We need a palletizing robot arm that rides on a floor track, for packaging lines where one arm has to serve several pallet places. Customers now stack by hand or buy an arm for each place. It should lift 110 kg, gripper included, at 2.4 m reach, and the load has to stay level all the time, also when the power drops out. A typical load is a full layer for a 1,200 x 800 pallet. Plan for 120 sets a year.

The arm should travel at least 2.4 m along the floor at 1.4 m/s or better. It should swing through 300° at 120°/s or better, and come back to the same spot within 0.5 mm. Track and carriage, with their plugs, get a strip of floor 4.6 m long and 1.2 m wide, on 200 mm of concrete that is never quite flat. Keep the whole set under 2.6 t. It works indoors behind a fence, two shifts a day, among board dust and scraps of film, and sooner or later a 90 kg person will step on the track.

Our grippers have the ISO 9409-1-125-6-M10 face and need 6 bar air and 24 V signals at the tool. The controller stands in its own cabinet and runs on 400 V. If the control fails and an axis runs into its end at full speed, it must stop there. Replacing a few small pieces afterwards is fine. And if someone is trapped, the operator must be able to free any one joint of the arm without releasing the others.

---

## What 110 kg at 2.4 m asks for

The load alone tilts the base with 110 × 9.81 × 2.4 = 2.6 kNm. With the arm's weight and the drives at their peak I estimate 22 kNm, in whatever direction the arm points. About 1,700 kg moves along the track. At 1.6 m/s that is 1,700 × 1.6² / 2 = 2.2 kJ for the end stops.

## Level load, motors kept low

| Question | Chosen | Alternative | Why it loses |
|---|---|---|---|
| Moving the upper arm | Motor at the shoulder, with crank and drive rod | Motor at the elbow | Motor and reducer weigh 91 kg: 91 × 9.81 × 0.945 = 840 Nm more on a shoulder that already holds 3,100 of its 3,860 Nm |
| Keeping the load level | Two levelling rods and an elbow link | Tilting motor at the wrist | Some 16 kg more at the far end, and a fault can tip the load |
| Moving the carriage | Rack and pinion | Ball screw | A 50 mm screw, some 2.7 m long for 2.4 m of travel, whirls near 1,200 rpm; with 40 mm lead it needs 2,100 for 1.4 m/s |
| Covering the track | Fixed steel covers; the carriage's legs pass under their skirts | Bellows | Nobody can step on them |

The links are 945 and 1,025 mm long. The controller keeps 25° to 155° between them. At 155° they span 1,923 mm. With 260 mm from waist to shoulder and 220 mm from wrist to flange, the reach is 2,403 mm.

## Five drives

| Axis | Need | Given, rated |
|---|---|---|
| Track | 1,700 kg × 2 m/s² = 3.4 kN | 24 Nm × 10 × 0.9 / 0.06 m = 3.6 kN |
| Waist | about 1,300 kg m² at full reach (estimate) | 3,140 Nm, the reducer's limit; 145°/s in about 1 s |
| Shoulder | 3,100 Nm (estimate) | 28.4 × 170 × 0.8 = 3,860 Nm |
| Upper arm | 1,800 Nm (estimate) | 3,860 Nm |
| Flange | pallet layer, 110 × (1.2² + 0.8²) / 12 = 19 kg m² | 325 Nm, so 17 rad/s² |

The track's peak is 396 Nm at the pinion. Its reducer is rated at 450 Nm and its bevel gearbox at 500. At top speed the motors give only 78 to 96 % of their rated torque, which still holds the load.

The shoulder and crank reducers face each other on the turret's cheeks. A ball bearing joins the two hubs between them, so both cheeks hold the arm against sideways bending.

## Rods that must pass the hubs

The drive rod pulls hardest at 25° and 155°: 9,700 / (0.4 × sin 25°) = 57 kN. Both its pins therefore lie in forks. At 155° its pin line passes only 169 mm from the shoulder, and the crank's hub, 152 mm in radius, lies in the same plane. A straight rod 50 mm wide would strike it. The rod is bowed, and clears it by 34 mm.

The lower levelling rod is bowed by 72 mm. Straight, it would strike the ring on the turret's near cheek when the arm leans fully forward.

## A track for dust, boots and uneven concrete

Two 160 x 80 x 6 tubes lie on nine sleepers, five of which have jack screws for levelling. After welding and stress relief, the seats of rails and rack are milled, each with a shoulder that keeps it straight. Six size 45 ball blocks stand 560 mm apart across the track. At peak, 22 kNm across the track puts 22 / 0.56 / 3 = 13 kN on each, and along it 22 / 0.79 / 2 = 14 kN on each corner block. Diagonally, one corner block takes √(13² + 14²) = 19 kN, plus its share of the weight. The covers are 3 mm steel, and the legs pass 6 mm below their skirts. Two push screws set the pinion's mesh.

## Ends that stop a runaway

- **Track:** two buffers at each end, rated at 1.5 kJ each. A buffer gives 40 kN, which bends its plate with about 210 MPa at the beam's top, or 175 if the rail seat welded to it helps.
- **Waist:** a 45 mm pin meets a damper on a bolted block. At full reach the arm brings 1,300 × 2.53² / 2 = 4.2 kJ, of which the damper takes 400 J. The pin bends and is replaced; whether it can take the rest, with the motor still pushing, is to be worked out, or the damper must grow.
- **Lower arm:** a bush with a polyurethane tyre meets lugs on the turret.
- **Upper arm:** an aluminium damper crushes at 60 kN and takes 675 J in 11.3 mm, if the drive no longer pushes. The upper rod has room for only 13 mm, too little for a soft buffer. If the motor still pushes, with 9,700 / 0.236 = 41 kN, the damper would need 675 / 19 = 36 mm. So a limit switch must cut the motor's power ahead of each end, which costs some range, still to be worked out. One end lies at the 155° of full reach, where a degree costs 4 mm and only 3 are in hand; the upper arm must grow by what is lost. At 25° and 155° dampers between the arms, good for 700 J, must stop either lifting axis. A pushing motor adds up to 9,700 × 0.0175 / 0.2 = 850 J at 155° and, on a lever of 0.29 m, some 590 J at 25°, so the switches at both angles must cut both motors; what the lower arm then still brings is to be worked out.

## What each piece is made of

At 120 sets a year, patterns for sand casting pay and dies don't.

| Pieces | Material | Process | What it asks of the shape |
|---|---|---|---|
| Base, turret, arms, crank, rods, elbow link, carriage legs | ductile iron | sand casting, milling | 1.2° draft, core openings, raised faces to mill |
| Wrist housing | aluminium A356 | sand casting, T6 | light, as it rides at the far end |
| Shoulder adapters | ductile iron | turned from cast bar | round |
| Shafts, pins, gears | 42CrMo4 | turned; gears hobbed | shoulders and undercuts |
| Tool flange, sleeves, stop pin | C45 | turned | round |
| Bed | S235; stop plates S355 | cut, welded, milled | stock to mill after welding |
| Carriage plate | S235 | flame-cut, milled | sunk seats, nothing welded on |
| Covers | DC01 | laser-cut, bent, coated | 3 mm, simple bends |
| Clamps; grommets | acetal; NBR | water-jet cut; clamps drilled | flat outlines |

Motors with brakes, reducers, rails, rack, bearings, cable chain, buffers and connectors are bought.

## Cables that bend with the arm

Floor cables and air plug into one end cover, and each connector there fits only its own socket. The chain bends on R 100, so no cable in it exceeds 13 mm (7.7 × d). The arm's power therefore runs in four cables. The harness rises through the hollow waist. Four lines run on through both arms to the wrist, with slack at each joint, and air and signals end in a bracket there. Each arm brake has its own release button on the base, live only through a key switch on the cabinet. The track's brake has its button beside that switch. In a power cut all brakes would stay shut, so a 24 V battery of 7 Ah in the cabinet feeds the switch; one brake draws 0.9 A, which leaves hours to free someone.

## Assembly and service

1. Weld, mill and level the bed; fit rails, rack, blocks, legs, chain and covers.
2. Add the carriage plate with its drive, then base and turret as one unit.
3. Join crank and lower arm with their reducers, lower them between the cheeks, and fit their two motors from outside.
4. Hang the upper arm, pin the drive rod, fit the waist motor, then add wrist, elbow link and levelling rods.
5. Plug in the harness, fill the gears, and zero the axes on 8 mm gauge pins.

Ball blocks have grease nipples, and a dispenser oils the rack through a felt pinion.

## Check against the brief

| Target | Verdict |
|---|---|
| 110 kg at 2.4 m | Reach 2,403 mm with the tool face 850 mm above the floor, less when higher or lower; missed once the upper arm's limit switch takes its share, until that arm is longer. Lifting to be tested; torque in hand on both lifting axes by estimate |
| Level, also without power | Met by the rods |
| 2.4 m travel, 1.4 m/s | Met: 2.69 m between buffers, 1.6 m/s |
| 300° swing, 120°/s | Met: 330°, 145°/s |
| 0.5 mm repeatability | To be tested; at 2.4 m this is 0.7 arcminutes at the waist, so the reducers' play must be worked out first |
| Strip 4.6 x 1.2 m | Met: 4.1 m over the floor plugs, which leaves over 0.4 m for their cables to turn, and 1.1 m over the carriage's cable bows |
| 2.6 t | Met by estimate, 2,275 kg; to be weighed |
| Concrete 200 mm, not flat | Jack screws and grout level it; 8 M24 and 20 M16 anchors, pull-out to be tested |
| Two shifts in dust | To be tested; the life of reducers, bearings and rails has yet to be worked out |
| 90 kg step | To be tested; I estimate 150 MPa in a cover support under 1,000 N. The cover's slopes, which overhang it by 200 mm, must still be calculated for stress and for sag onto the legs |
| Tool face, air, 24 V, 400 V | Met: six M10 on a 125 mm circle with an 80 mm pilot; 12 mm hose with unions for 16 bar; 24 V, 1.5 A and ten signals; 400 V motors |
| Stops at full speed | Missed at the flange, which has no end stop, at the upper arm while its motor pushes, and at the lower arm where it runs into the dampers between the arms; open at the waist until the pin's bending is known; to be tested at the other ends. A pin on the tool flange must meet a damped lug on the wrist, which leaves the flange less than a full turn. A crash on the lower arm's rear stop may cost the elbow link and the wrist, which are more than small pieces; that stop needs a crushable damper, at the cost of some backward lean. The strokes of lug and damper are to be worked out with the motors still pushing. The model below has neither these two changes nor the upper arm's limit switches and added length, and all of them hold up its release |
| Free one arm joint | Met, in a power cut from the cabinet's battery. A freed shoulder or upper arm sinks, so a crane or fork truck must hold it first; each site must keep one at hand, and a sign on the plate with the buttons says so |

Trade-offs I accept: shoulder and upper arm limit each other's range. The stop pin and the crushed dampers are single-use. Not accepted is the set that elbow link and wrist may take in a full-speed crash on the lower arm's rear stop; until its crushable damper is in, both must be checked after one.

design.py (build123d, millimetres) builds the pieces and their assembly, and ends with product, the parts list, where each made piece names the folder of its shop programs. Its other words: bodies: what moves as one, the first standing still; joins: how the copies of a body hold; joints: a tree, each at 0 in the pose drawn; stops: copies that meet at the end of a range; loops: pins that close a linkage; couples: gears, screws, belts and cables; cables: drawn only; order: each copy with the way it comes from, and how far; show: about six seconds of the product at work; stands: false if it is held, hung or bolted down; mounted: what a wall, door or bench holds; yearly: how many are made in a year; spec: the ratings, loads, sizes and flows of such a product; drives: what moves each axis; tools: tool points with their payload; tolerances: datums, sizes and fits that matter, by piece. Part 1 of 5:

FILE: design.py
"""Four-axis palletizing arm, 2.4 m reach and 110 kg payload, on a covered rack-and-pinion floor track."""

import math
from dataclasses import dataclass, replace
from functools import cache

from build123d import *


# ---------------------------------------------------------------- kinds of sizes

UP, DOWN = (0, 0, 1), (0, 0, -1)
EAST, WEST, NORTH, SOUTH = (1, 0, 0), (-1, 0, 0), (0, 1, 0), (0, -1, 0)
BOTTOM = (Align.CENTER, Align.CENTER, Align.MIN)
FLIP = Rot(180, 0, 0)
COARSE = {3: 0.5, 4: 0.7, 5: 0.8, 6: 1, 8: 1.25, 10: 1.5, 12: 1.75, 16: 2, 20: 2.5, 24: 3}


@dataclass(frozen=True)
class Holes:
    """Like holes. points: their mouths; way: out of the metal; sink: a counterbore's diameter and depth."""
    points: list
    way: tuple
    d: float
    depth: float
    through: bool = False
    pitch: float = 0
    sink: tuple = (0, 0)
    reamed: bool = False

    @property
    def core(self):
        return round(self.d - self.pitch + 0.01, 1) if self.pitch else self.d

    @property
    def drilled(self):
        return self.depth if self.through else self.depth + 2 * self.pitch + self.reamed

    def at(self, place):
        way = (place * Pos(self.way)).position - place.position
        return replace(self, points=[tuple((place * Pos(p)).position) for p in self.points], way=tuple(way))

    def seats(self, lift=0):
        return [Plane(p, z_dir=self.way).offset(lift - self.sink[1]).location for p in self.points]


@dataclass(frozen=True)
class Round:
    """A turned shape along z from start: (diameter, z at which it ends) outside and inside."""
    start: float
    outer: list
    inner: list = ()
    edge: float = 0.8


@dataclass(frozen=True)
class Motor:
    flange: float
    body: float
    length: float
    spigot: float
    circle: float
    screw: int
    shaft: float
    reach: float
    key: tuple
    socket_z: float
    socket_way: int
    seams: tuple = ()


@dataclass(frozen=True)
class RodHalf:
    """Half a levelling rod: its shank's section, and the place and sizes of the collar at which two are bolted together."""
    width: float
    thick: float
    collar: Location
    collar_d: float
    neck_r: float
    holes: Holes

    @property
    def seat(self):
        """The ring that is milled off the collar's back."""
        r, z = self.neck_r + 4, -self.holes.depth
        return [(r, z - 3 * SKIM), (self.collar_d, z - 3 * SKIM), (self.collar_d, z), (r, z)]


@dataclass(frozen=True)
class Seat:
    """A milled pocket or slot; place lies in the middle of its mouth, with z out of the metal."""
    place: Location
    length: float
    width: float
    depth: float


@dataclass(frozen=True)
class Port:
    """A connector through a sheet: the threads that its plug and its nut go on, its flange, and the nut's flats."""
    nose: float
    pitch: float
    neck: float
    flange: float
    across: float


def polar(radius, angle):
    return radius * math.cos(math.radians(angle)), radius * math.sin(math.radians(angle))


def circle_of(d, count, z, start=0):
    return [(*polar(d / 2, start + 360 * k / count), z) for k in range(count)]


def grid(xs, ys, zs):
    return [(x, y, z) for x in xs for y in ys for z in zs]


def both(size, about=0):
    return about - size, about + size


def clear(points, way, d, depth, sink=(0, 0)):
    return Holes(points, way, d, depth, True, sink=sink)


def tapped(points, way, d, depth, through=False, pitch=0):
    return Holes(points, way, d, depth, through, pitch or COARSE[d])


# ---------------------------------------------------------------- axes and pose

SHOULDER_X, SHOULDER_Z = 260, 742.5
LOWER_LENGTH, UPPER_LENGTH, CRANK_LENGTH = 945, 1025, 400
FLANGE_X, FLANGE_DROP = 220, 250
REAR_LEG, FRONT_LEG = polar(300, 152), polar(300, 40)  # short sides of the two levelling loops
CARRIAGE_X, WAIST_ANGLE, LEAN, DROOP = 1170, 27, 1, 4
TRAVEL = (-1440, 1250)  # from buffer to buffer
WAIST_RANGE, LEAN_RANGE, DROOP_RANGE, FLANGE_RANGE = (-165, 165), (-40, 85), (-20, 120), (-300, 300)
DRAFT, LEAD_IN, PRESS, PILOT_PLAY = 1.2, 1, 0.05, 0.12
SHEET, BEND_R, CLINCH_D = 3, 3, 8.7
GROMMET_T, GROMMET_SQUEEZE = 12, 1.5
MODULE, BACKLASH = 3, 0.12
SHRINK_FIT = 0.04  # both pinions are shrunk on hot; the fit alone carries 1,100 Nm, the key is in reserve
SKIM, SEAT_R = 2, 6  # depth and corner radius of seats that are milled into plate
SLOT_PLAY = 3  # a dowel's room along its slot
GAUGE_D = 8  # reamed holes for the gauge pins by which each axis is set to zero
DAMPER = Round(-12, [(10, 0), (60, 20)], edge=1.5)  # gives 10 under 100 kN, and has then taken 400 J

# No plug fits another's socket
PORTS = {"Arm power": Port(44, 1.5, 50, 58, 55), "Arm signal": Port(27, 1, 25, 32, 30),
         "Track power": Port(23, 1, 25, 32, 30), "Track signal": Port(17, 1, 16, 22, 19),
         "Tool signal": Port(12, 1, 16, 22, 19), "Air": Port(21, 0, 25, 32, 30), "Drain": Port(14, 1.5, 16, 22, 19)}
PORT_NECK_L, PORT_FLANGE_T, PORT_NOSE_L = 24, 4, 18
ON_NOSE = Pos(0, 0, PORT_FLANGE_T)


def port_holes(spots):
    return [clear([(*p, SHEET)], UP, PORTS[kind].neck + 0.5, SHEET) for kind, p in spots.items()]


def gauge_hole(point, way, depth, through=True):
    return Holes([point], way, GAUGE_D, depth, through, reamed=True)


def dowel_slot(dowels, centre):
    """A slot for the last of the dowels: H7 across, and longer toward the centre of the spigot or dowel that locates."""
    spot = Vector(dowels.points[-1])
    return Seat(Plane(spot, spot - Vector(centre), dowels.way).location, dowels.d + SLOT_PLAY, dowels.d, dowels.depth)


def hole_and_slot(dowels):
    return replace(dowels, points=dowels.points[:1]), dowel_slot(dowels, dowels.points[0])


# ---------------------------------------------------------------- track bed

TRACK_HALF = 2000
FOOT_X = [-1895, *range(-1500, 2000, 500), 1895]
SLEEPER_W, SLEEPER_L, SLEEPER_T, ANCHOR_Y = 180, 880, 20, 397
BEAM_W, BEAM_H, BEAM_WALL, BEAM_R, BEAM_Y = 160, 80, 6, 9, 265  # section
BEAM_TOP, BED_SIDE = SLEEPER_T + BEAM_H, BEAM_Y + BEAM_W / 2
GUSSET, GUSSET_T, GUSSET_X = [(0, 0), (88, 0), (88, 12), (14, BEAM_H), (0, BEAM_H)], 12, 74
JACK_PAD, JACK_T, JACK_STANDS = (44, 56), 20, 20  # the head stands over a lock nut and 10 of travel
# The welded bed is stress-relieved. Then both rail seats and the rack's ledge are milled together, each with a shoulder
# that sets its rail or the rack straight and takes the teeth's thrust
RAIL_Y, SEAT_W, SEAT_T, SEAT_SHOULDER = 280, 60, 20, 5
SEAT_JOINT = -945  # the gantry machine reaches 3000 of the bed at a time, so each seat is in two lengths
SEAT_SPANS = [(SEAT_JOINT, TRACK_HALF), (-TRACK_HALF, SEAT_JOINT)]
RAIL_Z = BEAM_TOP + SEAT_T
RAIL_HALF, RAIL_H, RAIL_PITCH, RAIL_SCREWS = 1900, 38, 105, 36  # size 45 profile rail, DIN 645
RAIL_SHIFT = -95  # leaves a gap at the far end, in which the blocks come off, and 15 of rail past each buffer's stroke
RAIL_X = [(k - (RAIL_SCREWS - 1) / 2) * RAIL_PITCH for k in range(RAIL_SCREWS)]
RAIL_FLANK = [(22.5, 0), (22.5, 14), (17, 20), (17, 24), (22.5, 30), (22.5, RAIL_H)]
BLOCK_FLANK, BLOCK_L, BLOCK_H = [(43, 9.5), (43, 38), (60, 38), (60, 60)], 170, 60
RACK_TEETH, RACK_SIZE, RACK_LINE_Y, RACK_END = 315, 29, 377, 1997  # on the far side
RACK_L = RACK_TEETH * MODULE * math.pi
RACK_X = RACK_END - RACK_L / 2
RACK_SCREW_X, RACK_SCREW_Y = [(k - 11.5) * 125 for k in range(24)], -17
LEDGE_W, LEDGE_T, LEDGE_L, LEDGE_Y = 60, 10, 2960, 340
RACK_BACK = RACK_LINE_Y + MODULE - RACK_SIZE - LEDGE_Y
# 1,700 kg at 1.6 m/s bring 2.2 kJ: each of two buffers gives 60 under 40 kN, and bends its plate with 175 MPa.
STOP_FLANK, STOP_T, BUFFER_Z = [(61, 22), (78, 70), (78, 262, 10)], 30, 222
BUFFER = Round(-16, [(12, 0), (80, 80)], edge=2)
BUFFER_POST = Round(-19, [(12, -4), (9.4, 0), (78, 190)], edge=1.2)

ANCHOR_HOLES = clear(grid([0], both(ANCHOR_Y), [SLEEPER_T]), UP, 26, SLEEPER_T)
JACK_ANCHOR_HOLES = clear(grid(both(45), both(ANCHOR_Y + 8), [SLEEPER_T]), UP, 18, SLEEPER_T)  # beside the jack screws
JACK_THREAD = tapped([(0, 0, JACK_T)], UP, 20, JACK_T, True)
SEAT_THREADS = [tapped([(x + RAIL_SHIFT, 0, SEAT_T) for x in RAIL_X if x0 < x + RAIL_SHIFT < x1], UP, 12, SEAT_T, True)
                for x0, x1 in SEAT_SPANS]
RAIL_HOLES = clear(grid(RAIL_X, [0], [RAIL_H]), UP, 14, RAIL_H, (20, 17))
BLOCK_SCREWS = both(40), both(50)
BLOCK_THREADS = tapped(grid(*BLOCK_SCREWS, [BLOCK_H]), UP, 12, 22, True)
RACK_HOLES = clear(grid(RACK_SCREW_X, [RACK_SCREW_Y], [RACK_SIZE]), UP, 9, RACK_SIZE, (15, 8))
LEDGE_THREADS = tapped(grid(RACK_SCREW_X, [RACK_LINE_Y + RACK_SCREW_Y - LEDGE_Y], [LEDGE_T]), UP, 8, LEDGE_T, True)
RACK_DOWELS = Holes(grid((-1375, -500, 500, 1375), [RACK_SCREW_Y], [RACK_SIZE]), UP, 8, RACK_SIZE, True, reamed=True)
LEDGE_DOWELS = replace(RACK_DOWELS, depth=LEDGE_T).at(Pos(0, RACK_LINE_Y - LEDGE_Y, LEDGE_T - RACK_SIZE))
RACK_GAUGE = gauge_hole((-1000, RACK_SCREW_Y, RACK_SIZE), UP, 12, False)  # the track's zero: a leg touches its pin
BLOCK_NIPPLE = tapped([(BLOCK_L / 2, 0, 49)], (1, 0, 0), 8, 8, pitch=1)  # greased from under the skirt
END_SCREW_Z = (72, 246)
STOP_THREADS = [tapped(grid(both(RAIL_Y - BEAM_Y), [BUFFER_Z], [STOP_T]), UP, 12, STOP_T, True),
                tapped(grid([0], END_SCREW_Z, [STOP_T]), UP, 6, 12)]
POST_THREAD = tapped([(0, 0, BUFFER_POST.outer[-1][1])], UP, 12, 22)

# ---------------------------------------------------------------- track covers

COVER_TOP, COVER_PITCH, COVER_GAP = 309, 1000, 2
COVER_FLANK = [(390, 180), (390, 262), (200, COVER_TOP)]
COVER_X = [(k - 1.5) * COVER_PITCH for k in range(4)]
COVER_SLOPE = math.degrees(math.atan2(COVER_TOP - COVER_FLANK[1][1], COVER_FLANK[1][0] - COVER_FLANK[2][0]))
STRIP_W, STRIP_Y, STRIP_SCREW_X, STRIP_SCREW_Y, TIE_L = 70, (-195, 150), 17.5, (-160, 115), 90
JOINT_X = [STRIP_W / 2 - TRACK_HALF, -COVER_PITCH, 0, COVER_PITCH, TRACK_HALF - STRIP_W / 2]
TIE_PLACE = Pos(0, *COVER_FLANK[2]) * Rot(-COVER_SLOPE, 0, 0) * Pos(0, 130, 0)
END_FOOT, END_DEPTH, END_RELIEF = (333, 6), 32, 15
END_WINDOWS = [(296, 194, 50, 84), (286, 110, 76, 40)]  # y, z, width, height
SUPPORT_POST, SUPPORT_HEAD, SUPPORT_ARM_Z, SUPPORT_SCREW_Y = (-178, -14), 190, 270, (-140, -45)
SUPPORT_T, SUPPORT_R = 6, 6  # a step of 1,000 N on the cover's far slope bends arm and foot with 150 MPa
CHAIN_Y, TRAY_W, TRAY_H, TRAY_X = 88, 188, 45, (-1620, 80)
TRAY_SHIFT, TRAY_SCREW_X, TRAY_CLAMP_X = 1800, (-1500, -500), (500, 1500)  # a second tray leads from the inlet to the chain
CHAIN_END, CHAIN_SCREW_Y, CHAIN_STRAIGHT = (56, 176, 38), both(72), 1520
# y in the chain and diameter. The chain bends on R 100 and its cables bear 7.5 x d, so none is over 13: the arm's power
# runs in four cables.
CHAIN_LANES = {"Track signal": [(-59, 11)], "Track power": [(-44.5, 12)], "Arm power": [(y, 13) for y in range(-29, 20, 16)],
               "Arm signal": [(33.5, 10)], "Tool signal": [(45.5, 8)], "Air": [(58.5, 12)]}
TRACK_CABLES = ("Track power", "Track signal")
TRACK_CABLE_D = [CHAIN_LANES[kind][0][1] for kind in TRACK_CABLES]
CLAMP_SIZE, CLAMP_BITE, CLAMP_RELIEF = (20, 162, 33), 0.6, 5
WIDE_WASHER = (6.4, 18, 1.6)  # ISO 7093

COVER_SCREW_X = both(COVER_PITCH / 2 - STRIP_SCREW_X)
COVER_HOLES = clear(grid(COVER_SCREW_X, STRIP_SCREW_Y, [COVER_TOP]), UP, 7, SHEET)
COVER_NUTS = clear(grid(COVER_SCREW_X, [0], [0]), UP, CLINCH_D, SHEET).at(TIE_PLACE)
STRIP_HOLES = clear(grid(both(STRIP_SCREW_X), STRIP_SCREW_Y, [SHEET]), UP, 7, SHEET)
TIE_HOLES = clear(grid(both(STRIP_SCREW_X), [0], [SHEET]), UP, 7, SHEET)
END_HOLES = clear(grid(both(BEAM_Y), END_SCREW_Z, [SHEET]), UP, 7, SHEET)
INLET_PORTS = {"Arm power": (118, 72), "Arm signal": (118, 136), "Track power": (50, 72), "Track signal": (50, 136),
               "Tool signal": (50, 186), "Air": (118, 186)}  # for the floor cables, in the far end cover
INLET_STUD = clear([(-30, 104, SHEET)], UP, 6, SHEET)  # earths the cover, on a spot that is left bare
SUPPORT_THREADS = tapped(grid(both(STRIP_SCREW_X), STRIP_SCREW_Y, [COVER_TOP - SHEET]), UP, 6, SUPPORT_T, True)
SUPPORT_HOLES = clear(grid([0], SUPPORT_SCREW_Y, [SLEEPER_T + SUPPORT_T]), UP, 7, SUPPORT_T)
TRAY_SCREW_Y = [CHAIN_Y + y for y in CHAIN_SCREW_Y]
TRAY_HOLES = clear(grid([*TRAY_SCREW_X, 0, *(x - TRAY_SHIFT for x in TRAY_CLAMP_X)], TRAY_SCREW_Y, [SHEET]), UP, 7, SHEET)
CLAMP_HOLES = clear(grid([0], CHAIN_SCREW_Y, [CLAMP_SIZE[2]]), UP, 6.6, CLAMP_SIZE[2])
CHAIN_END_HOLES = clear(grid([0], CHAIN_SCREW_Y, [SHEET]), UP, 6.6, SHEET)
SLEEPER_THREADS = tapped(grid([0, *both(JOINT_X[-1] - FOOT_X[-1])], SUPPORT_SCREW_Y, [SLEEPER_T])
                         + grid([0], TRAY_SCREW_Y, [SLEEPER_T]), UP, 6, SLEEPER_T, True)

# ---------------------------------------------------------------- carriage and track drive

DECK_Z, DECK_T, DECK_HALF, BASE_SHIFT = 360, 40, 480, -45
LEG_X, LEG_HALF, LEG_RIB = (-395, 0, 395), 85, 18
LEG_SOLE, LEG_PAD, LEG_TOP = RAIL_Z + BLOCK_H, 210, DECK_Z - DECK_T + SKIM
LEG_KEEL, LEG_GROOVE, LEG_WEB, LEG_OUT = 143, (99, 174), (118, 140), 200
LEG_RAM, LEG_RAM_TOP = 35, 242  # the block that strikes the buffer
# Under the covers a bar ties the three legs of a side, in line with the buffers, so that they share the 40 kN. Each leg has
# a dowel in the bar and two in the carriage plate; their holes are reamed together
LEG_TIE, PULL_DOWEL = (2 * (LEG_X[-1] + LEG_HALF - 1), 60, 20), (16, 40)
LEG_POCKET_Z, LEG_EYE_D, LEG_EYE_Z = (165, 295), 76, 232
DRIVE_X, DRIVE_Z, PINION_TEETH, FELT_TEETH, FELT_X = 665, 130, 40, 18, 540
PINION_Y, FELT_Y = RACK_LINE_Y + MODULE * PINION_TEETH / 2, RACK_LINE_Y + MODULE * FELT_TEETH / 2
PINION_Z = BEAM_TOP + LEDGE_T - 2
HOUSE_X, HOUSE_Y, HOUSE_H, WALL_T = (345, 755), (45, 540), 220, 15
SHELF_Y = (HOUSE_Y[0] - 6, HOUSE_Y[1] + 6)
WALL_WINDOW, HOOD_PORT, HOOD_NOTCH = (96, 32), (615, 165, 70), (505, 34, 50)
MOTOR_CABLE_Z, HOOD_LANES, OIL_TUBE = 28, (7, -8), (-35, 24, 6)  # in the notch and the window
NECK_D, BEVEL_FLANGE, BEVEL_NOSE, BEVEL_TOP = 84, 160, 217, 28  # bevel gearbox
# It slides in a milled guide, along the coupling's axis, to set the teeth's play. Within the guide's side play its shaft is
# lined up with the reducer's register; then its four screws hold it
GUIDE_DEPTH, GUIDE_PLAY, MESH_TRAVEL = 5, 0.8, 2
GEARBOX_SIZE, GEARBOX_L, GEARBOX_PILOT = 140, 170, 110
OILER_X, OILER_Z, OILER_SIZE = 545, 88, (76, 76, 45)
GUARD_X, GUARD_Z, GUARD_LIP, GUARD_EDGE = (497, 750), 97, 376, [(386, 150), (396, 172)]
BRACKET_W, BRACKET_T, BRACKET_Y, BRACKET_SCREWS = 56, 12, (8, 241), (both(15), [-50])
HANGER_X, HANGER_Y, HANGER_Z = 200, 420, 172  # holds the cables between the cover's skirt and the rack
TRACK_PINION = Round(0, [(MODULE * (PINION_TEETH + 2), 33), (70, 58)], [(35 - SHRINK_FIT, 58)])
FELT_AXLE = Round(-210, [(12, -179), (22, 0), (13, 4), (16, 24)], edge=1.3)

LEG_SCREW_X, LEG_SCREW_Y = both(42), 168
LEG_THREADS = tapped(grid(LEG_SCREW_X, [LEG_SCREW_Y], [LEG_TOP]), UP, 16, LEG_TOP - LEG_POCKET_Z[1], True)
LEG_HOLES = clear(grid(*BLOCK_SCREWS, [LEG_PAD]), UP, 13.5, LEG_PAD - LEG_SOLE)
LEG_DOWELS = Holes(grid(both(62), [138], [LEG_TOP]), UP, PULL_DOWEL[0], 18, reamed=True)
DECK_LEG_DOWELS = Holes([(x + dx, side * (RAIL_Y + y), 0) for side in (1, -1) for x in LEG_X for dx, y, _ in LEG_DOWELS.points],
                        UP, PULL_DOWEL[0], DECK_T, True, reamed=True)
RAM_THREADS = tapped(grid(both(55), [0], [LEG_RAM_TOP]), UP, 12, 24)
RAM_DOWEL = Holes([(0, 0, LEG_RAM_TOP)], UP, PULL_DOWEL[0], PULL_DOWEL[1] - LEG_TIE[2], reamed=True)
LEG_TIE_HOLES = clear([(x + dx, 0, LEG_TIE[2]) for x in LEG_X for dx, _, _ in RAM_THREADS.points], UP, 13.5, LEG_TIE[2])
LEG_TIE_DOWELS = Holes(grid(LEG_X, [0], [LEG_TIE[2]]), UP, PULL_DOWEL[0], LEG_TIE[2], True, reamed=True)
LEG_BRACKET_THREADS = tapped(grid(*BRACKET_SCREWS, [LEG_PAD]), UP, 8, 18)
DECK_HOLES = clear(grid([x + s for x in LEG_X for s in LEG_SCREW_X], both(RAIL_Y + LEG_SCREW_Y), [0]),
                   UP, 17.5, DECK_T, (26, 17))
BEVEL_HOLES = clear(grid(both(64), both(64), [BEVEL_TOP]), UP, 10 + 2 * MESH_TRAVEL, BEVEL_TOP + GUIDE_DEPTH)
HEAVY_WASHER = (10.5, 25, 4)  # DIN 7349
GEARBOX_THREADS = tapped(circle_of(150, 4, 0, 45), DOWN, 10, 22)
OILER_THREADS = tapped(grid(both(22), [0], [0]), DOWN, 6, 14)
HOOD_SCREW_X = (390, 550, 710)
HOOD_HOLES = clear(grid(HOOD_SCREW_X, (HOUSE_Y[0] + WALL_T / 2, HOUSE_Y[1] - WALL_T / 2), [HOUSE_H]), UP, 7, SHEET)
WALL_THREADS = tapped(grid(HOOD_SCREW_X, [HOUSE_H - SHEET], [WALL_T / 2]), (0, 1, 0), 6, 14)
WALL_BORE = Holes([(DRIVE_X, DRIVE_Z, WALL_T)], UP, GEARBOX_PILOT, WALL_T, True)
WALL_HOLES = [clear(GEARBOX_THREADS.points, DOWN, 11, WALL_T).at(Pos(DRIVE_X, DRIVE_Z)),
              clear(OILER_THREADS.points, DOWN, 6.6, WALL_T).at(Pos(OILER_X, OILER_Z))]
WALL_FOOT_THREADS = tapped(grid((390, 560, 600, 730), [-SKIM], [WALL_T / 2]), (0, -1, 0), 8, 20)
WALL_DOWELS = Holes(grid((420, 580), [-SKIM], [WALL_T / 2]), (0, -1, 0), 8, 14, reamed=True)
WALL_DOWEL, WALL_SLOT = hole_and_slot(WALL_DOWELS)
BACK_FOOT_THREADS = replace(WALL_FOOT_THREADS, points=grid((390, 590, 735), [-SKIM], [WALL_T / 2]))
PUSH_THREADS = tapped(grid(both(45, DRIVE_X), [15], [0]), DOWN, 10, WALL_T, True)  # push the pinion into mesh
PUSH_REACH = HOUSE_Y[1] - PINION_Y - BEVEL_FLANGE / 2
TO_WALLS = [Pos(0, y, 0) * Rot(90, 0, 0) for y in (HOUSE_Y[0] + WALL_T, HOUSE_Y[1])]
GUARD_HOLES = clear(grid(both(90, sum(GUARD_X) / 2), [SHELF_Y[1] + SHEET], [-DECK_T / 2]), (0, 1, 0), 7, SHEET)
HANGER_THREADS = tapped(grid([0], CHAIN_SCREW_Y, [0]), UP, 6, 18)
HANGER_FOOT_THREADS = tapped(grid([0], both(45), [HANGER_Z - LEG_TOP]), DOWN, 8, 20)
DECK_WALL_HOLES = clear([(x, y, -DECK_T) for holes, wall in zip((WALL_FOOT_THREADS, BACK_FOOT_THREADS), TO_WALLS)
                         for x, y, _ in holes.at(wall).points], DOWN, 9, DECK_T, (15, 9))
DECK_HANGER_HOLES = clear([(HANGER_X + y, HANGER_Y, 0) for _, y, _ in HANGER_FOOT_THREADS.points], UP, 9, DECK_T, (15, 9))
DECK_WALL_DOWELS = replace(WALL_DOWELS.at(TO_WALLS[0]), way=UP)
BRACKET_HOLES = clear(grid(*BRACKET_SCREWS, [BRACKET_T]), UP, 9, BRACKET_T).at(Pos(0, RAIL_Y))
BRACKET_THREADS = tapped(grid([0], TRAY_SCREW_Y, [BRACKET_T]), UP, 6, BRACKET_T, True)
OIL_HOLE = clear([(FELT_X - 20, FELT_Y, 0)], UP, 8, DECK_T)
DECK_FIXTURE_HOLES = clear(grid(both(200, BASE_SHIFT), both(200), [0]), UP, 9, DECK_T)
FELT_AXLE_THREAD = tapped([(0, 0, FELT_AXLE.start)], DOWN, 6, 14)
TRACK_PINION_THREAD = tapped([(35, 0, 45)], (1, 0, 0), 8, 16, True)

# ---------------------------------------------------------------- motors

ARM_MOTOR = Motor(180, 172, 350, 114.3, 200, 12, 35, 70, (10, 3), 220, -1)  # 180 frame, DIN 6885 key
TRACK_MOTOR = replace(ARM_MOTOR, length=240, socket_z=130, seams=(45, 75))
WRIST_MOTOR = Motor(130, 124, 170, 110, 145, 8, 22, 50, (6, 2.5), 72, 1)  # 130 frame
MOTOR_FLANGE_T, MOTOR_SEAM, SOCKET_X, SOCKET_D, PLUG_L = 18, 1, (-18, 20), (23, 17), 50
CORD, CORD_SEAT = 2.5, 2  # O-rings at the arm's motor and reducer flanges

TRACK_OUTPUT = Round(-95, [(35, 30), (100, 80)], [(0, 48), (25, 80)])
TRACK_INPUT = Round(49, [(24, 92), (60, 160)], [(0, 100), (35, 160)])
COUPLING_SHAPE = Round(0, [(95, 50), (85, 76), (95, 126)], [(35, 126)], 1.5)  # size 42
CLAMP_SLIT = 3
BEVEL_IN = Round(34, [(66, 42), (82, 60), (35, BEVEL_NOSE + 0.1), (44, BEVEL_NOSE + 8), (35, BEVEL_NOSE + 65)])
BEVEL_OUT = Round(-250, [(35, -194), (52, -190.1), (45, 70), (110, 88), (82, 96)])
TRACK_SET_Z, SHOULDER_SET_Z, WRIST_SET_Z = 134, 195, -128
GEARBOX_MOTOR_THREADS = tapped(circle_of(TRACK_MOTOR.circle, 4, GEARBOX_L, 45), UP, 12, 20, True)
COUPLING_HOLES = clear(grid([-32], [40], (22, 104)), (0, 1, 0), 11, 40, (17, 26))
COUPLING_THREADS = tapped([(x, -CLAMP_SLIT / 2, z) for x, _, z in COUPLING_HOLES.points], (0, 1, 0), 10, 38, True)

# ---------------------------------------------------------------- base and waist

DRUM_R, DRUM_WALL, DRUM_TOP, SKIRT_Z, SKIRT_HALF = 323, 13, 185, (18, 46), 330
BASE_FOOT_R, BASE_FOOT_W, BASE_BOLT_R, BASE_BOLT_Y, BASE_RIB_T = 445, 200, 392, 46, 16
BASE_PAD, BASE_PAD_R = (104, 176), 20
TO_BASE = Pos(BASE_SHIFT, 0, -SKIM)
DIAGONALS = (45, 135, 225, 315)
BASE_SEAT_R, BASE_SEAT_Z, BASE_SEAT_UNDER, BASE_ROOF = 170, 195, 163, 169
# The arm's tilting moment turns with the waist, so the ribs under the roof are arches that run out into the seat and
# into the drum's wall, and the seat's underside slopes into the roof
ROOF_RIBS, ROOF_RIB_T, ROOF_RIB_H, SEAT_SLOPE_R = 6, 14, 65, (150, 190)
SEAT_UNDERSIDE = [(0, BASE_SEAT_UNDER), (SEAT_SLOPE_R[0], BASE_SEAT_UNDER), (SEAT_SLOPE_R[1], BASE_ROOF), (0, BASE_ROOF)]
ROOF_RIB_ARCH = [(0, BASE_SEAT_UNDER), (SEAT_SLOPE_R[0], BASE_SEAT_UNDER, 100),
                 (DRUM_R - DRUM_WALL, BASE_ROOF - ROOF_RIB_H, 60), (DRUM_R - DRUM_WALL, 0), (0, 0)]
LIMIT_R, LIMIT_BOSS_D, LIMIT_BOSS_Z = 287, 46, 194  # places for movable waist stops
LIMIT_ANGLES = [s * a - 90 for a in range(30, 180, 15) for s in (-1, 1)]
WAIST_STOP_R, STOP_PIN_D = 280, 45
# The fixed stop is an H: the pin runs between its wings onto a damper. 95 kN at its top edge tip it with 5.7 kNm, which
# is 29 kN on each of two screws; two dowels take the shear, and the roof is thickened under it
WAIST_STOP_Y, WAIST_STOP_H, WAIST_STOP_HALF = 272, 60, 25
WAIST_STOP_FLANK = [(15, -61), (60, -66, 6), (60, -36, 6), (WAIST_STOP_HALF, -36, 5), (WAIST_STOP_HALF, 36, 5), (60, 36, 6),
                    (60, 66, 6)]
WAIST_STOP_PAD, ROOF_PAD, ROOF_PAD_Z = (126, 136), [(119, 205), (190, 330)], 155
BOX_HALF, BOX_Y, BOX_WINDOW = 150, 372, (230, 108, 99)  # window: width, height, z
WAIST_CASE_Z, WAIST_CASE_D, WAIST_PILOT, WAIST_HUB_PILOT = (203, 255), 410, 340, 140
GEAR_Z, GEAR_TEETH, WAIST_PINION_TEETH, WAIST_RATIO = 348, 88, 22, 35.6
WAIST_MOTOR_ANGLE, WAIST_MOTOR_Z = 205, 450
WAIST_MOTOR_XY = polar(MODULE * (GEAR_TEETH + WAIST_PINION_TEETH) / 2, WAIST_MOTOR_ANGLE)

WAIST_HUB = Round(189, [(139.96, 195), (290, 215), (318, 250), (290, 296)], [(102.7, 191), (96, 240), (130.2, 296)])
WAIST_CASE = Round(WAIST_CASE_Z[0], [(WAIST_CASE_D, WAIST_CASE_Z[1]), (339.95, 268), (316, 306)],
                   [(290.2, 214.9), (318.2, 250.1), (290.2, 297), (131, 306)])
WAIST_INPUT = Round(240.1, [(130, 326), (170, GEAR_Z), (109.97, 358)], [(96, 358)])
CENTRE_GEAR = Round(0, [(MODULE * (GEAR_TEETH + 2), 30)], [(110, 30)])
CABLE_TUBE = Round(179, [(136, 189), (95.95, 205), (90, 432)], [(78, 432)], 1)

BASE_HOLES = clear([p for a in DIAGONALS for p in clear(grid([BASE_BOLT_R], both(BASE_BOLT_Y), [SKIRT_Z[1]]), UP, 0, 0)
                    .at(Rot(0, 0, a)).points], UP, 25, SKIRT_Z[1], (48, 2))
BASE_DOWELS = Holes(circle_of(2 * BASE_BOLT_R, 2, 0, DIAGONALS[0]), DOWN, 16, 24, reamed=True)
BASE_DOWEL, BASE_SLOT = hole_and_slot(BASE_DOWELS)
BASE_FIXTURE_HOLES = tapped(circle_of(394, 6, DRUM_TOP + 6, 30), UP, 8, 22, True, 1)  # plugged after milling
FLOOR_HALF, FLOOR_T = 327, 1.5  # a sheet, bedded in sealant, closes the base from below
FLOOR_THREADS = tapped(circle_of(664, 8, SKIRT_Z[0], 22.5), DOWN, 6, 13)
FLOOR_HOLES = clear(FLOOR_THREADS.points, DOWN, 7, FLOOR_T).at(Pos(0, 0, -FLOOR_T))
BASE_BORE = Holes([(0, 0, BASE_SEAT_Z)], UP, WAIST_HUB_PILOT, BASE_SEAT_Z - BASE_SEAT_UNDER, True)
HUB_CIRCLE, HUB_SCREWS, CASE_CIRCLE, CASE_SCREWS = 230, 12, 372, 16
BASE_HUB_HOLES = clear(circle_of(HUB_CIRCLE, HUB_SCREWS, BASE_SEAT_UNDER), DOWN, 17.5, BASE_BORE.depth, (28, 2))
WAIST_HUB_THREADS = [tapped(circle_of(HUB_CIRCLE, HUB_SCREWS, BASE_SEAT_Z), DOWN, 16, 32),
                     tapped(circle_of(118, 4, WAIST_HUB.start), DOWN, 6, 14)]
TUBE_HOLES = clear(circle_of(118, 4, CABLE_TUBE.start), DOWN, 6.6, 10)
LIMIT_THREADS = tapped([(*polar(LIMIT_R, a), LIMIT_BOSS_Z) for a in LIMIT_ANGLES], UP, 16, 16)
TO_WAIST_STOP = Pos(0, WAIST_STOP_Y, LIMIT_BOSS_Z)
WAIST_STOP_HOLES = clear(grid(both(44), both(50), [WAIST_STOP_H]), UP, 17.5, WAIST_STOP_H)
WAIST_STOP_THREADS = tapped([(x, y, 0) for x, y, _ in WAIST_STOP_HOLES.points], UP, 16, 24).at(TO_WAIST_STOP)
STOP_DOWEL, STOP_DOWEL_Y = (16, 80), both(28)  # reamed through stop and base once the stop is screwed down
WAIST_STOP_DOWELS = Holes(grid([0], STOP_DOWEL_Y, [WAIST_STOP_H]), UP, STOP_DOWEL[0], WAIST_STOP_H, True, reamed=True)
BASE_STOP_DOWELS = Holes(grid([0], STOP_DOWEL_Y, [0]), UP, STOP_DOWEL[0], STOP_DOWEL[1] - WAIST_STOP_H,
                         reamed=True).at(TO_WAIST_STOP)
WAIST_DAMPER_THREADS = [tapped([(s * WAIST_STOP_HALF, 0, WAIST_STOP_H / 2 + 1)], (s, 0, 0), 10, 15) for s in (1, -1)]
# The waist's zero: the stop pin touches the gauge pin. Its hole ends blind in a boss, so that the roof stays tight.
WAIST_GAUGE = gauge_hole(((STOP_PIN_D + GAUGE_D) / 2, -WAIST_STOP_R, DRUM_TOP), UP, 16, False)
# The waist's oil runs out at the bottom of its reducer, through a hose to a capped union in the drum's wall
DRAIN_ANGLE, DRAIN_RISE, DRAIN_FITTING = -15, 90, (14, 40)
WAIST_DRAIN = tapped([(*polar(133, DRAIN_ANGLE), BASE_SEAT_Z)], DOWN, 10, 10, pitch=1)
DRUM_DRAIN = tapped([(0, 0, DRAIN_RISE)], EAST, PORTS["Drain"].neck, DRUM_WALL + 1, True, 1.5).at(
    Rot(0, 0, DRAIN_ANGLE) * Pos(DRUM_R, 0, SKIRT_Z[0]) * Rot(0, -DRAFT, 0))
WAIST_OILWAY = clear(WAIST_DRAIN.points, DOWN, 8, WAIST_HUB.outer[-1][1] - BASE_SEAT_Z)
BASE_DRAIN_HOLE = clear(WAIST_DRAIN.points, UP, 17.5, BASE_BORE.depth)
WAIST_CASE_HOLES = clear(circle_of(CASE_CIRCLE, CASE_SCREWS, WAIST_CASE_Z[0], 11.25), DOWN, 13.5, 52, (20, 13))
WAIST_INPUT_THREADS = tapped(circle_of(145, 6, GEAR_Z), UP, 10, 22, True)
GEAR_HOLES = clear(circle_of(145, 6, 30), UP, 11, 30)
WAIST_PINION = Round(0, [(MODULE * (WAIST_PINION_TEETH + 2), 34), (56, 92)], [(35 - SHRINK_FIT, 92)])
WAIST_PINION_THREAD = tapped([(28, 0, 66)], (1, 0, 0), 8, 9, True)

# connector plate and measurement board
PANEL, PANEL_Z, GASKET_T, GASKET_GAP = (280, 144), BOX_WINDOW[2], 2, 1.6
PANEL_SCREWS = (-128, 0, 128), both(63)
PANEL_HOLES = clear(grid(*PANEL_SCREWS, [SHEET]), UP, 6.6, SHEET)
PANEL_PORTS = {"Arm power": (-82, -10), "Arm signal": (-28, -22), "Tool signal": (-28, 11), "Air": (9, -22)}
PANEL_BUTTONS = clear(grid(range(-99, -20, 25), [38], [SHEET]), UP, 16.2, SHEET)
PANEL_STUD = clear([(-1, 38, SHEET)], UP, 6, SHEET)
SIGN = (60, 60, 1)  # on the plate's face, in front of the board: hold the arm before you free a brake
BOARD_SIZE, BOARD_T, BOARD_AT, STANDOFF_L = (80, 86), 1.6, (70, 5), 12
BOARD_BUS, BOARD_PLUGS = (-30, -5), [(x, y) for y in (12, -5) for x in (-4, 20)]
BOARD_HOLES = clear(grid(both(35), both(38), [BOARD_T]), UP, 3.2, BOARD_T)
BOARD_CELL = (4, -28)
CELL_HOLES = clear(grid(both(8.5), [0], [BOARD_T]), UP, 3.2, BOARD_T).at(Pos(BOARD_CELL))
PANEL_STANDOFFS = clear(BOARD_HOLES.points, UP, 4.2, SHEET).at(Pos(*BOARD_AT, SHEET - BOARD_T))
# A comb on a shelf behind the plate takes the harness's twist and pull off the sockets and the board.
HARNESS_SHELF, TO_SHELF, SHELF_CLAMP_Y = (196, 150, 5), Pos(0, -46, 0) * Rot(-90, 0, 0), 138
# x in the comb for axes 1 to 4, power and resolver, and for the tool's air and signals
SHELF_LANES = [(-72, 32), (-53, 58), (-34, 45), (-17, 71), (-2, 13)]
SHELF_CLAMP_HOLES = clear(grid([0], both(88), [CLAMP_SIZE[2]]), UP, 6.6, CLAMP_SIZE[2])
SHELF_THREADS = tapped([(y, SHELF_CLAMP_Y, 0) for _, y, _ in SHELF_CLAMP_HOLES.points], UP, 6, HARNESS_SHELF[2], True)
BOX_THREADS = tapped([(x, BOX_Y, PANEL_Z + z) for x, z, _ in PANEL_HOLES.points], (0, 1, 0), 6, 13)
DECK_THREADS = [tapped([(x + BASE_SHIFT, y, -SKIM) for x, y, _ in BASE_HOLES.points], UP, 24, DECK_T - SKIM, True),
                tapped(grid(both(420), [-345], [0]) + [(-420, 345, 0), (420, 345, 0)], UP, 20, DECK_T,
                       True),  # for lifting eyes
                tapped([(x + DRIVE_X, y + PINION_Y, -GUIDE_DEPTH) for x, y, _ in BEVEL_HOLES.points], UP, 10, 22),
                tapped([(FELT_X, FELT_Y, 0)], UP, 16, DECK_T, True),
                tapped([(x, SHELF_Y[1], z) for x, _, z in GUARD_HOLES.points], (0, 1, 0), 6, 14)]
DECK_DOWELS = replace(BASE_DOWELS, way=UP, depth=20).at(TO_BASE)
# Nothing is welded to the carriage plate, and all that bears on it has a milled seat
DECK_SEATS = [*(Seat(Pos(BASE_SHIFT, 0) * Rot(0, 0, a) * Pos(BASE_BOLT_R - 4, 0), BASE_PAD[0] + 6, BASE_PAD[1] + 6, SKIM)
                for a in DIAGONALS),
              *(Seat(Pos(sum(HOUSE_X) / 2 + 5, y), HOUSE_X[1] - HOUSE_X[0] + 10, 2 * WALL_T + 4, SKIM) for y in HOUSE_Y),
              Seat(Pos(DRIVE_X, PINION_Y), BEVEL_FLANGE + GUIDE_PLAY, BEVEL_FLANGE + 2 * MESH_TRAVEL, GUIDE_DEPTH)]
LEG_SEATS = [Seat(Pos(0, y, -DECK_T) * FLIP, 2 * DECK_HALF + 20, 100, SKIM) for y in both(DECK_HALF - 40)]

# ---------------------------------------------------------------- rod ends: z from the middle of the bearing

EYE_R, EYE_HALF, LUG_GAP, LUG_T = 43, 18, 25, 45
ROD_BEARING = (30, 62, 25)  # 22206 with seals, greased for life
RING_HALF = ROD_BEARING[2] / 2
THRUST_WASHER = (38.5, 80, 2)  # one on each side keeps the rod from rocking
WASHER_FACE = EYE_HALF + THRUST_WASHER[2] + 0.2
# At 25 degrees the drive rod pulls 23 kN at rated and 57 kN at peak torque. Both its pins lie in forks, and are bent with
# 100 and 250 MPa. Pins are tightened to 200 Nm, with thread-locking compound.
PIN_SHANK = [(24, -41), (21.6, -37), (29.98, RING_HALF), (38, WASHER_FACE)]
ROD_PIN = Round(-66, [*PIN_SHANK, (86, 28)], edge=1)
TAIL_PIN = Round(-66, [*PIN_SHANK, (49.97, 50)], edge=1)
PIN_SPACER = Round(-LUG_GAP, [(76, -WASHER_FACE), (38, -RING_HALF)], [(30.1, -RING_HALF)], 0.5)
ROD_PIN_HOLES = Holes(circle_of(50, 2, 28), UP, 6, 5)  # for a face spanner
TAIL_PIN_HOLES = Holes(circle_of(32, 2, 50), UP, 8, 8)
EYE_BORES = [Holes([(0, 0, EYE_HALF)], UP, ROD_BEARING[1] - PRESS, EYE_HALF + RING_HALF),
             Holes([(0, 0, -EYE_HALF)], DOWN, 56, EYE_HALF - RING_HALF, True)]
CLIP_D, CLIP_T, CLIP_GROOVE = 65, 2, (RING_HALF, RING_HALF + 2.15)  # DIN 472 62 x 2
LUG_BORE = Holes([(0, 0, -LUG_GAP)], UP, 30, 14)
LUG_THREAD = tapped([(0, 0, -LUG_GAP)], UP, 24, LUG_T, True, 1.5)
LOWER_ROD_Z, UPPER_ROD_Z, DRIVE_ROD_Z = 252, 157, -75  # each rod's plane, from the arm's middle toward the near side

# ---------------------------------------------------------------- turret: x forward, y to the far side, z up

NECK_R, TABLE_R, TABLE_Z, TURRET_DECK = 200, 230, (328, 420), (55, 352, 418, 444)
CHEEK_IN, CHEEK_OUT, CHEEK_TOP, RING_IN, RING_OUT, RING_R = 192, 220, 936, 180, 245, 190
CHEEK = [(-8, 405), (120, 405, 20), (135, 418, 20), (345, 418, 30), (455, 690, 400), (532, CHEEK_TOP, 50)]
NEAR_CHEEK, FAR_CHEEK = [*CHEEK, (-75, CHEEK_TOP, 50), (-8, 790, 150)], [*CHEEK, (75, CHEEK_TOP, 170)]
FRONT_WALL = [(322, 430), (344, 430), (398, 565, 8), (378, 572, 8)]
LIFT_EYE, CHEEK_PORT = (466, 890, 42), (322, 508, 74, 48)
STOP_RADIUS, STOP_D, STOP_LUG_IN = 236, 70, 135
STOP_LUG_ANGLES = (90 - LEAN_RANGE[0] + 15, 90 - LEAN_RANGE[1] - 15)
# The forward lug stands past the cheek's edge, on a web that grows from 200 of the ring; x along the lug
STOP_WEB, STOP_WEB_Z = [(130, -112), (264, -30, 22), (264, 30, 22), (120, 135)], (172, 219)
# Each lug is the head of a rib inside the near cheek. The rear rib runs down to the table, where a knee braces it; the
# front one runs into the front wall through a haunch. They back the lugs, and stiffen the cheek
REAR_RIB = [(3, 410), (31, 410), (31, 765, 60), (107, 877, 12), (58, 910, 12), (3, 790, 120)]
FRONT_RIB = [(356, 500), (368, 500), (425, 590, 200), (512, 682, 20), (518, 720, 12), (463, 730, 8)]
RIB_ROOT_R, RIB_KNEE = 9, [(85, 410), (85, 430), (140, 720), (140, 410)]
HAUNCH_R, HAUNCH_Z = 30, 566
HUB_WAY_IN = 72  # degrees from level, at which the hubs and their reducers are lowered between the lugs
# Two horns on the crank meet two crash dampers on the far cheek, just past the ends of axis 3. Each pair meets on a ray
# from the shoulder: its angle, and the side of it on which the damper lies
CRANK_STOPS, HORN_R, HORN_W, HORN_Z, CRANK_LUG_Z = [(248, 1), (-38, -1)], (200, 266), 36, 156, 100
# Axis 3 brings 675 J at full speed. A damper's tube crushes at a steady 60 kN, above the drive's 41, and is then replaced.
# Once the motor's power is cut, it stops the axis in 11.3, of the 13 that the upper rod has room for, and puts 49 kN on the
# drive rod at 25 degrees. While the motor still pushes, it would need 36.
CRANK_DAMPER_L, CRANK_DAMPER_Z, OVERRUN = 40, 128, 0.5
CRANK_DAMPER = Round(-12, [(10, 0), (50, CRANK_DAMPER_L)], edge=2)
# The lug behind a damper, and the foot that ties it to the cheek's ring: along the ray, and back from the damper's seat
CRANK_LUG = [(204, 0, 6), (268, 0, 6), (268, 22, 10), (234, 52, 10), (204, 52, 6)]
CRANK_LUG_FOOT = [(172, -55), (280, -12, 12), (280, 28, 20), (239, 64, 20), (192, 64, 12), (142, 35)]
GAUGE_R, GAUGE_ANGLE = 212, 205  # at the zeros of axes 2 and 3 a pin passes through each cheek into its link
GEAR_ROOM = [(0, 215), (162, 215), (162, 338, 6), (208, 342, 10), (208, 398, 10), (48, 398), (48, 470),
             (0, 470)]
MOTOR_PAD_R, PINION_POCKET, PIN_BOSS_R, PIN_BOSS_Z, PLUG_XY = 116, (84, 340), 43, 325, polar(228, -32)
PAD_BOSS_XY, PAD_BOSS_R, PAD_BOSS_Z = polar(260, WAIST_MOTOR_ANGLE), 17, 378  # under the rim of the waist motor's pad
ADAPTER_SEAT, CARRIER_FACE, MOTOR_FACE = 205, 175, 235
TO_SHOULDER = Pos(SHOULDER_X, 0, SHOULDER_Z) * Rot(90, 0, 0)
SIDES = (Location(), Rot(0, 180, 0))
ADAPTER_CIRCLE, ADAPTER_SCREWS = 275, 16

CHEEK_BORES = [[hole.at(TO_SHOULDER * side) for hole in (Holes([(0, 0, RING_OUT)], UP, 302, RING_OUT - ADAPTER_SEAT),
                                                         Holes([(0, 0, ADAPTER_SEAT)], UP, 250, ADAPTER_SEAT - RING_IN,
                                                               True))]
               for side in SIDES]
CHEEK_THREADS = [tapped(circle_of(ADAPTER_CIRCLE, ADAPTER_SCREWS, ADAPTER_SEAT, 11.25), UP, 12, ADAPTER_SEAT - RING_IN,
                        True)
                 .at(TO_SHOULDER * side) for side in SIDES]
TURRET_PIN = TO_SHOULDER * Pos(*REAR_LEG, LOWER_ROD_Z)
TURRET_GROOVE = Holes([(0, 0, WAIST_CASE_Z[1])], DOWN, WAIST_PILOT + 7, CORD_SEAT)
TURRET_PILOT = Holes([(0, 0, WAIST_CASE_Z[1] + CORD_SEAT)], DOWN, WAIST_PILOT + PILOT_PLAY, 13)
TURRET_COLLAR_R, GROMMET_SEAT = 70, Holes([(0, 0, WAIST_MOTOR_Z)], UP, 124, 13)
TURRET_SEAL_SEAT = Holes([(0, 0, WAIST_MOTOR_Z - GROMMET_SEAT.depth)], UP, 110, 22)
# Angle in the waist and diameter: the power and the resolver cable of axes 1 to 4, then the tool's air hose and cable
HARNESS_R, HARNESS = 27, [((234, 14), (198, 8)), ((-54, 14), (-90, 8)), ((54, 14), (90, 8)), ((18, 10), (162, 8)),
                          ((-18, 12), (126, 8))]
TURRET_THREADS = tapped(circle_of(CASE_CIRCLE, CASE_SCREWS, WAIST_CASE_Z[1], 11.25), DOWN, 12, 26)
STOP_PIN_SEAT = Holes([(WAIST_STOP_R, 0, PIN_BOSS_Z)], DOWN, STOP_PIN_D, 70)
STOP_PIN_TOP = PIN_BOSS_Z + STOP_PIN_SEAT.depth
STOP_SCREW_HOLE = clear([(WAIST_STOP_R, 0, TURRET_DECK[3])], UP, 11, TURRET_DECK[3] - STOP_PIN_TOP)
CHEEK_GAUGES = [gauge_hole((*polar(GAUGE_R, GAUGE_ANGLE), s * CHEEK_OUT), (0, 0, s), CHEEK_OUT - CHEEK_IN).at(TO_SHOULDER)
                for s in (1, -1)]

CRANK_DAMPER_THREADS = [tapped([(0, 0, -CRANK_DAMPER_Z)], (0, -s, 0), 10, 15)
                        .at(TO_SHOULDER * Rot(0, 0, a) * Pos(STOP_RADIUS, s * CRANK_DAMPER_L)) for a, s in CRANK_STOPS]
TO_WAIST_MOTOR = Pos(*WAIST_MOTOR_XY, WAIST_MOTOR_Z)
OIL_THREADS = [tapped([(*polar(185, 150), TABLE_Z[1])], UP, 16, 22, True, 1.5),
               tapped([(*polar(TABLE_R + 28, -32), 372)], (*polar(1, -32), 0), 16, 54, True, 1.5)]  # fill and level
TIE_DOWN_HOLES = clear(grid((240, 305), both(75), [TURRET_DECK[3]]), UP, 9, 34)
CHEEK_HOLES = clear([(x, -CHEEK_OUT, z) for x, z in ((65, 475), (60, 600), (140, 470), (408, 912))], (0, -1, 0), 9,
                    CHEEK_OUT - CHEEK_IN)
CHEEK_FIXTURE_HOLES = [CHEEK_HOLES, replace(CHEEK_HOLES, way=(0, 1, 0)).at(Pos(0, 2 * CHEEK_OUT))]
STOP_PIN = Round(LIMIT_BOSS_Z + 4 - PIN_BOSS_Z, [(STOP_PIN_D - 0.03, STOP_PIN_SEAT.depth)], edge=1)
STOP_PIN_THREAD = tapped([(0, 0, STOP_PIN_SEAT.depth)], UP, 10, 22)
POST_FLATS, AXLE_FLATS = (70, 160, 190), (19, -60, -40)

# ---------------------------------------------------------------- shoulder: z from the arm's middle outward

HUB_FACE, HUB_FLANGE_R, HUB_POCKET, SHOULDER_RATIO = 125, 187, (139, 50), 170
SHOULDER_CIRCLE, SHOULDER_SCREWS = 349, 16
SHOULDER_CASE = Round(55, [(270, 118), (327.95, HUB_FACE), (370, 155), (324, 168)],
                      [(0, 61), (236.2, 127.9), (300.2, 155.1), (280.2, 168)])
SHOULDER_CARRIER = Round(62, [(236, 128), (300, 155), (280, CARRIER_FACE)],
                         [(32, 150), (60, 169), (150, CARRIER_FACE - CORD_SEAT), (156.7, CARRIER_FACE)])
SHOULDER_INPUT = Round(62, [(30, 153), (57, 222)], [(0, 165), (35, 222)])
ADAPTER = Round(170, [(149.96, CARRIER_FACE), (250 - PILOT_PLAY, ADAPTER_SEAT), (300, 225), (248, MOTOR_FACE)],
                [(90, 228), (ARM_MOTOR.spigot, MOTOR_FACE - CORD_SEAT), (121, MOTOR_FACE)], 0.5)
# Oil ports through adapter and carrier: fill at the top, level at three quarters, drain at the bottom
OIL_R, OIL_ANGLES, OIL_RING, OILWAY_Z = 114, (90, 30, 270), 9, 140
ADAPTER_PORTS = tapped([(*polar(OIL_R, a), MOTOR_FACE) for a in OIL_ANGLES], UP, 8, 12, pitch=1)
ADAPTER_OILWAYS = clear(ADAPTER_PORTS.points, UP, ADAPTER_PORTS.core, MOTOR_FACE - CARRIER_FACE)
CARRIER_OILWAYS = [clear([(x, y, CARRIER_FACE) for x, y, _ in ADAPTER_PORTS.points], UP, ADAPTER_PORTS.core,
                         CARRIER_FACE - OILWAY_Z, (OIL_RING + 2 * CORD + 0.2, CORD_SEAT)),
                   *(clear([(*polar(151, a), OILWAY_Z)], (*polar(1, a), 0), 9, 140) for a in OIL_ANGLES)]
CARRIER_SPOTS = [polar(95, a + s) for a in (0, 90, 180, 270) for s in (-16, 16)]
CARRIER_THREADS = tapped([(*p, CARRIER_FACE) for p in CARRIER_SPOTS], UP, 16, 32)
ADAPTER_HOLES = [clear(circle_of(ADAPTER_CIRCLE, ADAPTER_SCREWS, 225, 11.25), UP, 13.5, 20),
                 clear([(*p, MOTOR_FACE) for p in CARRIER_SPOTS], UP, 17.5, MOTOR_FACE - CARRIER_FACE, (26, 17))]
SHOULDER_CASE_HOLES = clear(circle_of(SHOULDER_CIRCLE, SHOULDER_SCREWS, 155, 11.25), UP, 13.5, 30)
HUB_PILOT = Holes([(0, 0, HUB_FACE)], UP, 328 + PILOT_PLAY, 8)
HUB_THREADS = tapped(circle_of(SHOULDER_CIRCLE, SHOULDER_SCREWS, HUB_FACE, 11.25), UP, 12, 23)
CRANK_THREADS = replace(HUB_THREADS, depth=27)
HUB_FIXTURE_HOLES = clear(circle_of(200, 4, HUB_POCKET[1], 45), UP, 9, 80)

# ---------------------------------------------------------------- elbow and wrist pivots, insides

BARREL_HALF, ELBOW_BARREL_R, WRIST_BARREL_R, EAR_IN, EAR_FACE = 80, 76, 68, 85, 132
PIVOT_BEARING, PIVOT_SEAL, BEARING_Z = (55, 90, 23), (65, 90, 10), 45  # 32011
PIVOT_SEAT = PIVOT_BEARING[1] - PRESS
BARREL_BORES = [Holes([(0, 0, s * BARREL_HALF)], (0, 0, s), PIVOT_SEAT, BARREL_HALF - BEARING_Z) for s in (1, -1)]
BARREL_CORE = 78
EAR_BORES = [Holes([(0, 0, s * EAR_FACE)], (0, 0, s), 65, EAR_FACE - EAR_IN, True) for s in (1, -1)]
EAR_THREADS = tapped(circle_of(100, 6, EAR_FACE), UP, 10, 24)
SHAFT_HOLES = clear(circle_of(100, 6, 147), UP, 11, 15)
SHAFT_STEPS = [(50, -135), (47.6, -131), (54.99, 68), (64.97, EAR_FACE), (124, 147)]
WRIST_SHAFT = Round(-149, [*SHAFT_STEPS, (62, 176)], edge=1)
ELBOW_SHAFT = Round(-149, [*SHAFT_STEPS, (64.97, 178), (54.99, 227), (47.6, 231), (50, 245)], edge=1)
PIVOT_SLEEVE = Round(-134, [(64.97, -68)], [(55.02, -68)], 1)
LOCK_NUT = Round(0, [(70, 14)], [(50, 14)], 0.5)  # GUK M50 x 1.5
ELBOW_CAP = Round(231, [(90.04, 236), (158, 250)], [(78, 246), (0, 250)])

# ---------------------------------------------------------------- links: x along the link, z toward the near side

# lower arm: x, front, back, half width at the knee and at the back
LOWER_ROWS = [(60, -148, 120, 95, 93), (170, -154, 85, 95, 93), (280, -150, 64, 95, 93), (390, -142, 57, 94, 92),
              (500, -133, 58, 92, 90), (610, -123, 61, 89, 87), (720, -112, 65, 85, 83), (830, -97, 68, 80, 78),
              (940, -70, 68, 75, 73)]
LOWER_WALL, LOWER_HUB_R, LOWER_FLANGE_Z = 11, 165, 90
CRANK_RECESS_R, CRANK_RECESS_Z, HUB_ROOM = 195, -30, (148, -4, 38)
# A 6020 in the lower arm's hub runs on a journal of the crank, so that both cheeks carry the arm: 15 kN at the waist's peak
# torque, of a static rating of 54. The journal slides in it, as the reducers' bearings locate both hubs
HUB_BEARING, HUB_OPENING_R = (100, 150, 24), 70
HUB_BEARING_SEAT = Holes([(0, 0, CRANK_RECESS_Z)], DOWN, HUB_BEARING[1] - PRESS / 2, 21)
LOWER_WINDOW, HUB_PORT = (537, -35, 285, 92), (150, 17, 40)  # the cables' way in: angle, z, diameter
# The four lines to the wrist, as they lie in a clip: power, resolver, tool air, tool signals
BUNDLE, HUB_SPREAD = [(6.5, 0, 10), (1.3, 8, 8), (-5.5, 0, 12), (1.3, -8, 8)], 1.35
# Peak torque and weight press on the stop with 54 kN, a crash with 160; its core stands in a bored seat.
STOP_BOSS_SEAT = Holes([(STOP_RADIUS, 0, HUB_FACE)], UP, 50, 12)
STOP_BOSS_THREAD = tapped([(STOP_RADIUS, 0, HUB_FACE - STOP_BOSS_SEAT.depth)], UP, 20, 32, True)
LOWER_GAUGE = gauge_hole((*polar(GAUGE_R, GAUGE_ANGLE - 90), HUB_FACE - SKIM), UP, 16, False)
# Plugged holes through which the bearings of the elbow and the wrist pivot are greased
GREASE_PORTS = [tapped([(r, 0, 20)], (1, 0, 0), 8, 12, pitch=1).at(Pos(x, 0) * Rot(0, 0, a))
                for x, r, a in ((LOWER_LENGTH, ELBOW_BARREL_R, 50), (UPPER_LENGTH, WRIST_BARREL_R, -50))]
GREASE_WAYS = [clear(port.points, port.way, port.core, 42) for port in GREASE_PORTS]
LOWER_FIXTURE_HOLES = [clear([(760, 0, 90 * s)], (0, 0, s), 6.6, 24) for s in (1, -1)]
ARM_STOP = Round(-STOP_BOSS_SEAT.depth, [(STOP_BOSS_SEAT.d - 0.03, 0.5), (STOP_D, 40)], [(21, 20), (33, 40)], 1.5)
# Two pads on the front and one on the back: x, y, length, slope, span across
LOWER_PADS = [(500, -138, 76, 4, (-62, 62)), (655, -128, 62, 8, (-70, 6)), (745, 68, 62, 181, (-68, 6))]
# The upper arm's belly and tail meet two dampers before the drive loop folds flat
DAMPER_Z = -38
ARM_DAMPER = Round(-12, [(10, 0), (60, 35)], edge=1.5)  # gives 17.5 under 100 kN, and has then taken 700 J
DAMPER_THREADS = [tapped([(0, 0, DAMPER_Z)], (0, -1, 0), 10, 24, True).at(Pos(x, y) * Rot(0, 0, slope) * Rot(DRAFT, 0, 0))
                  for x, y, _, slope, _ in LOWER_PADS[1:]]
# Bosses for the harness's clips on the far side of both arms
CLIP_BOSS_R, CLIP_LOOP, CLIP_THREAD = 11, (0, 26, 15.5), tapped([(0, 0, 0)], UP, 6, 20, True)
LOWER_CLIPS = [Pos(725, -5, -89) * FLIP]
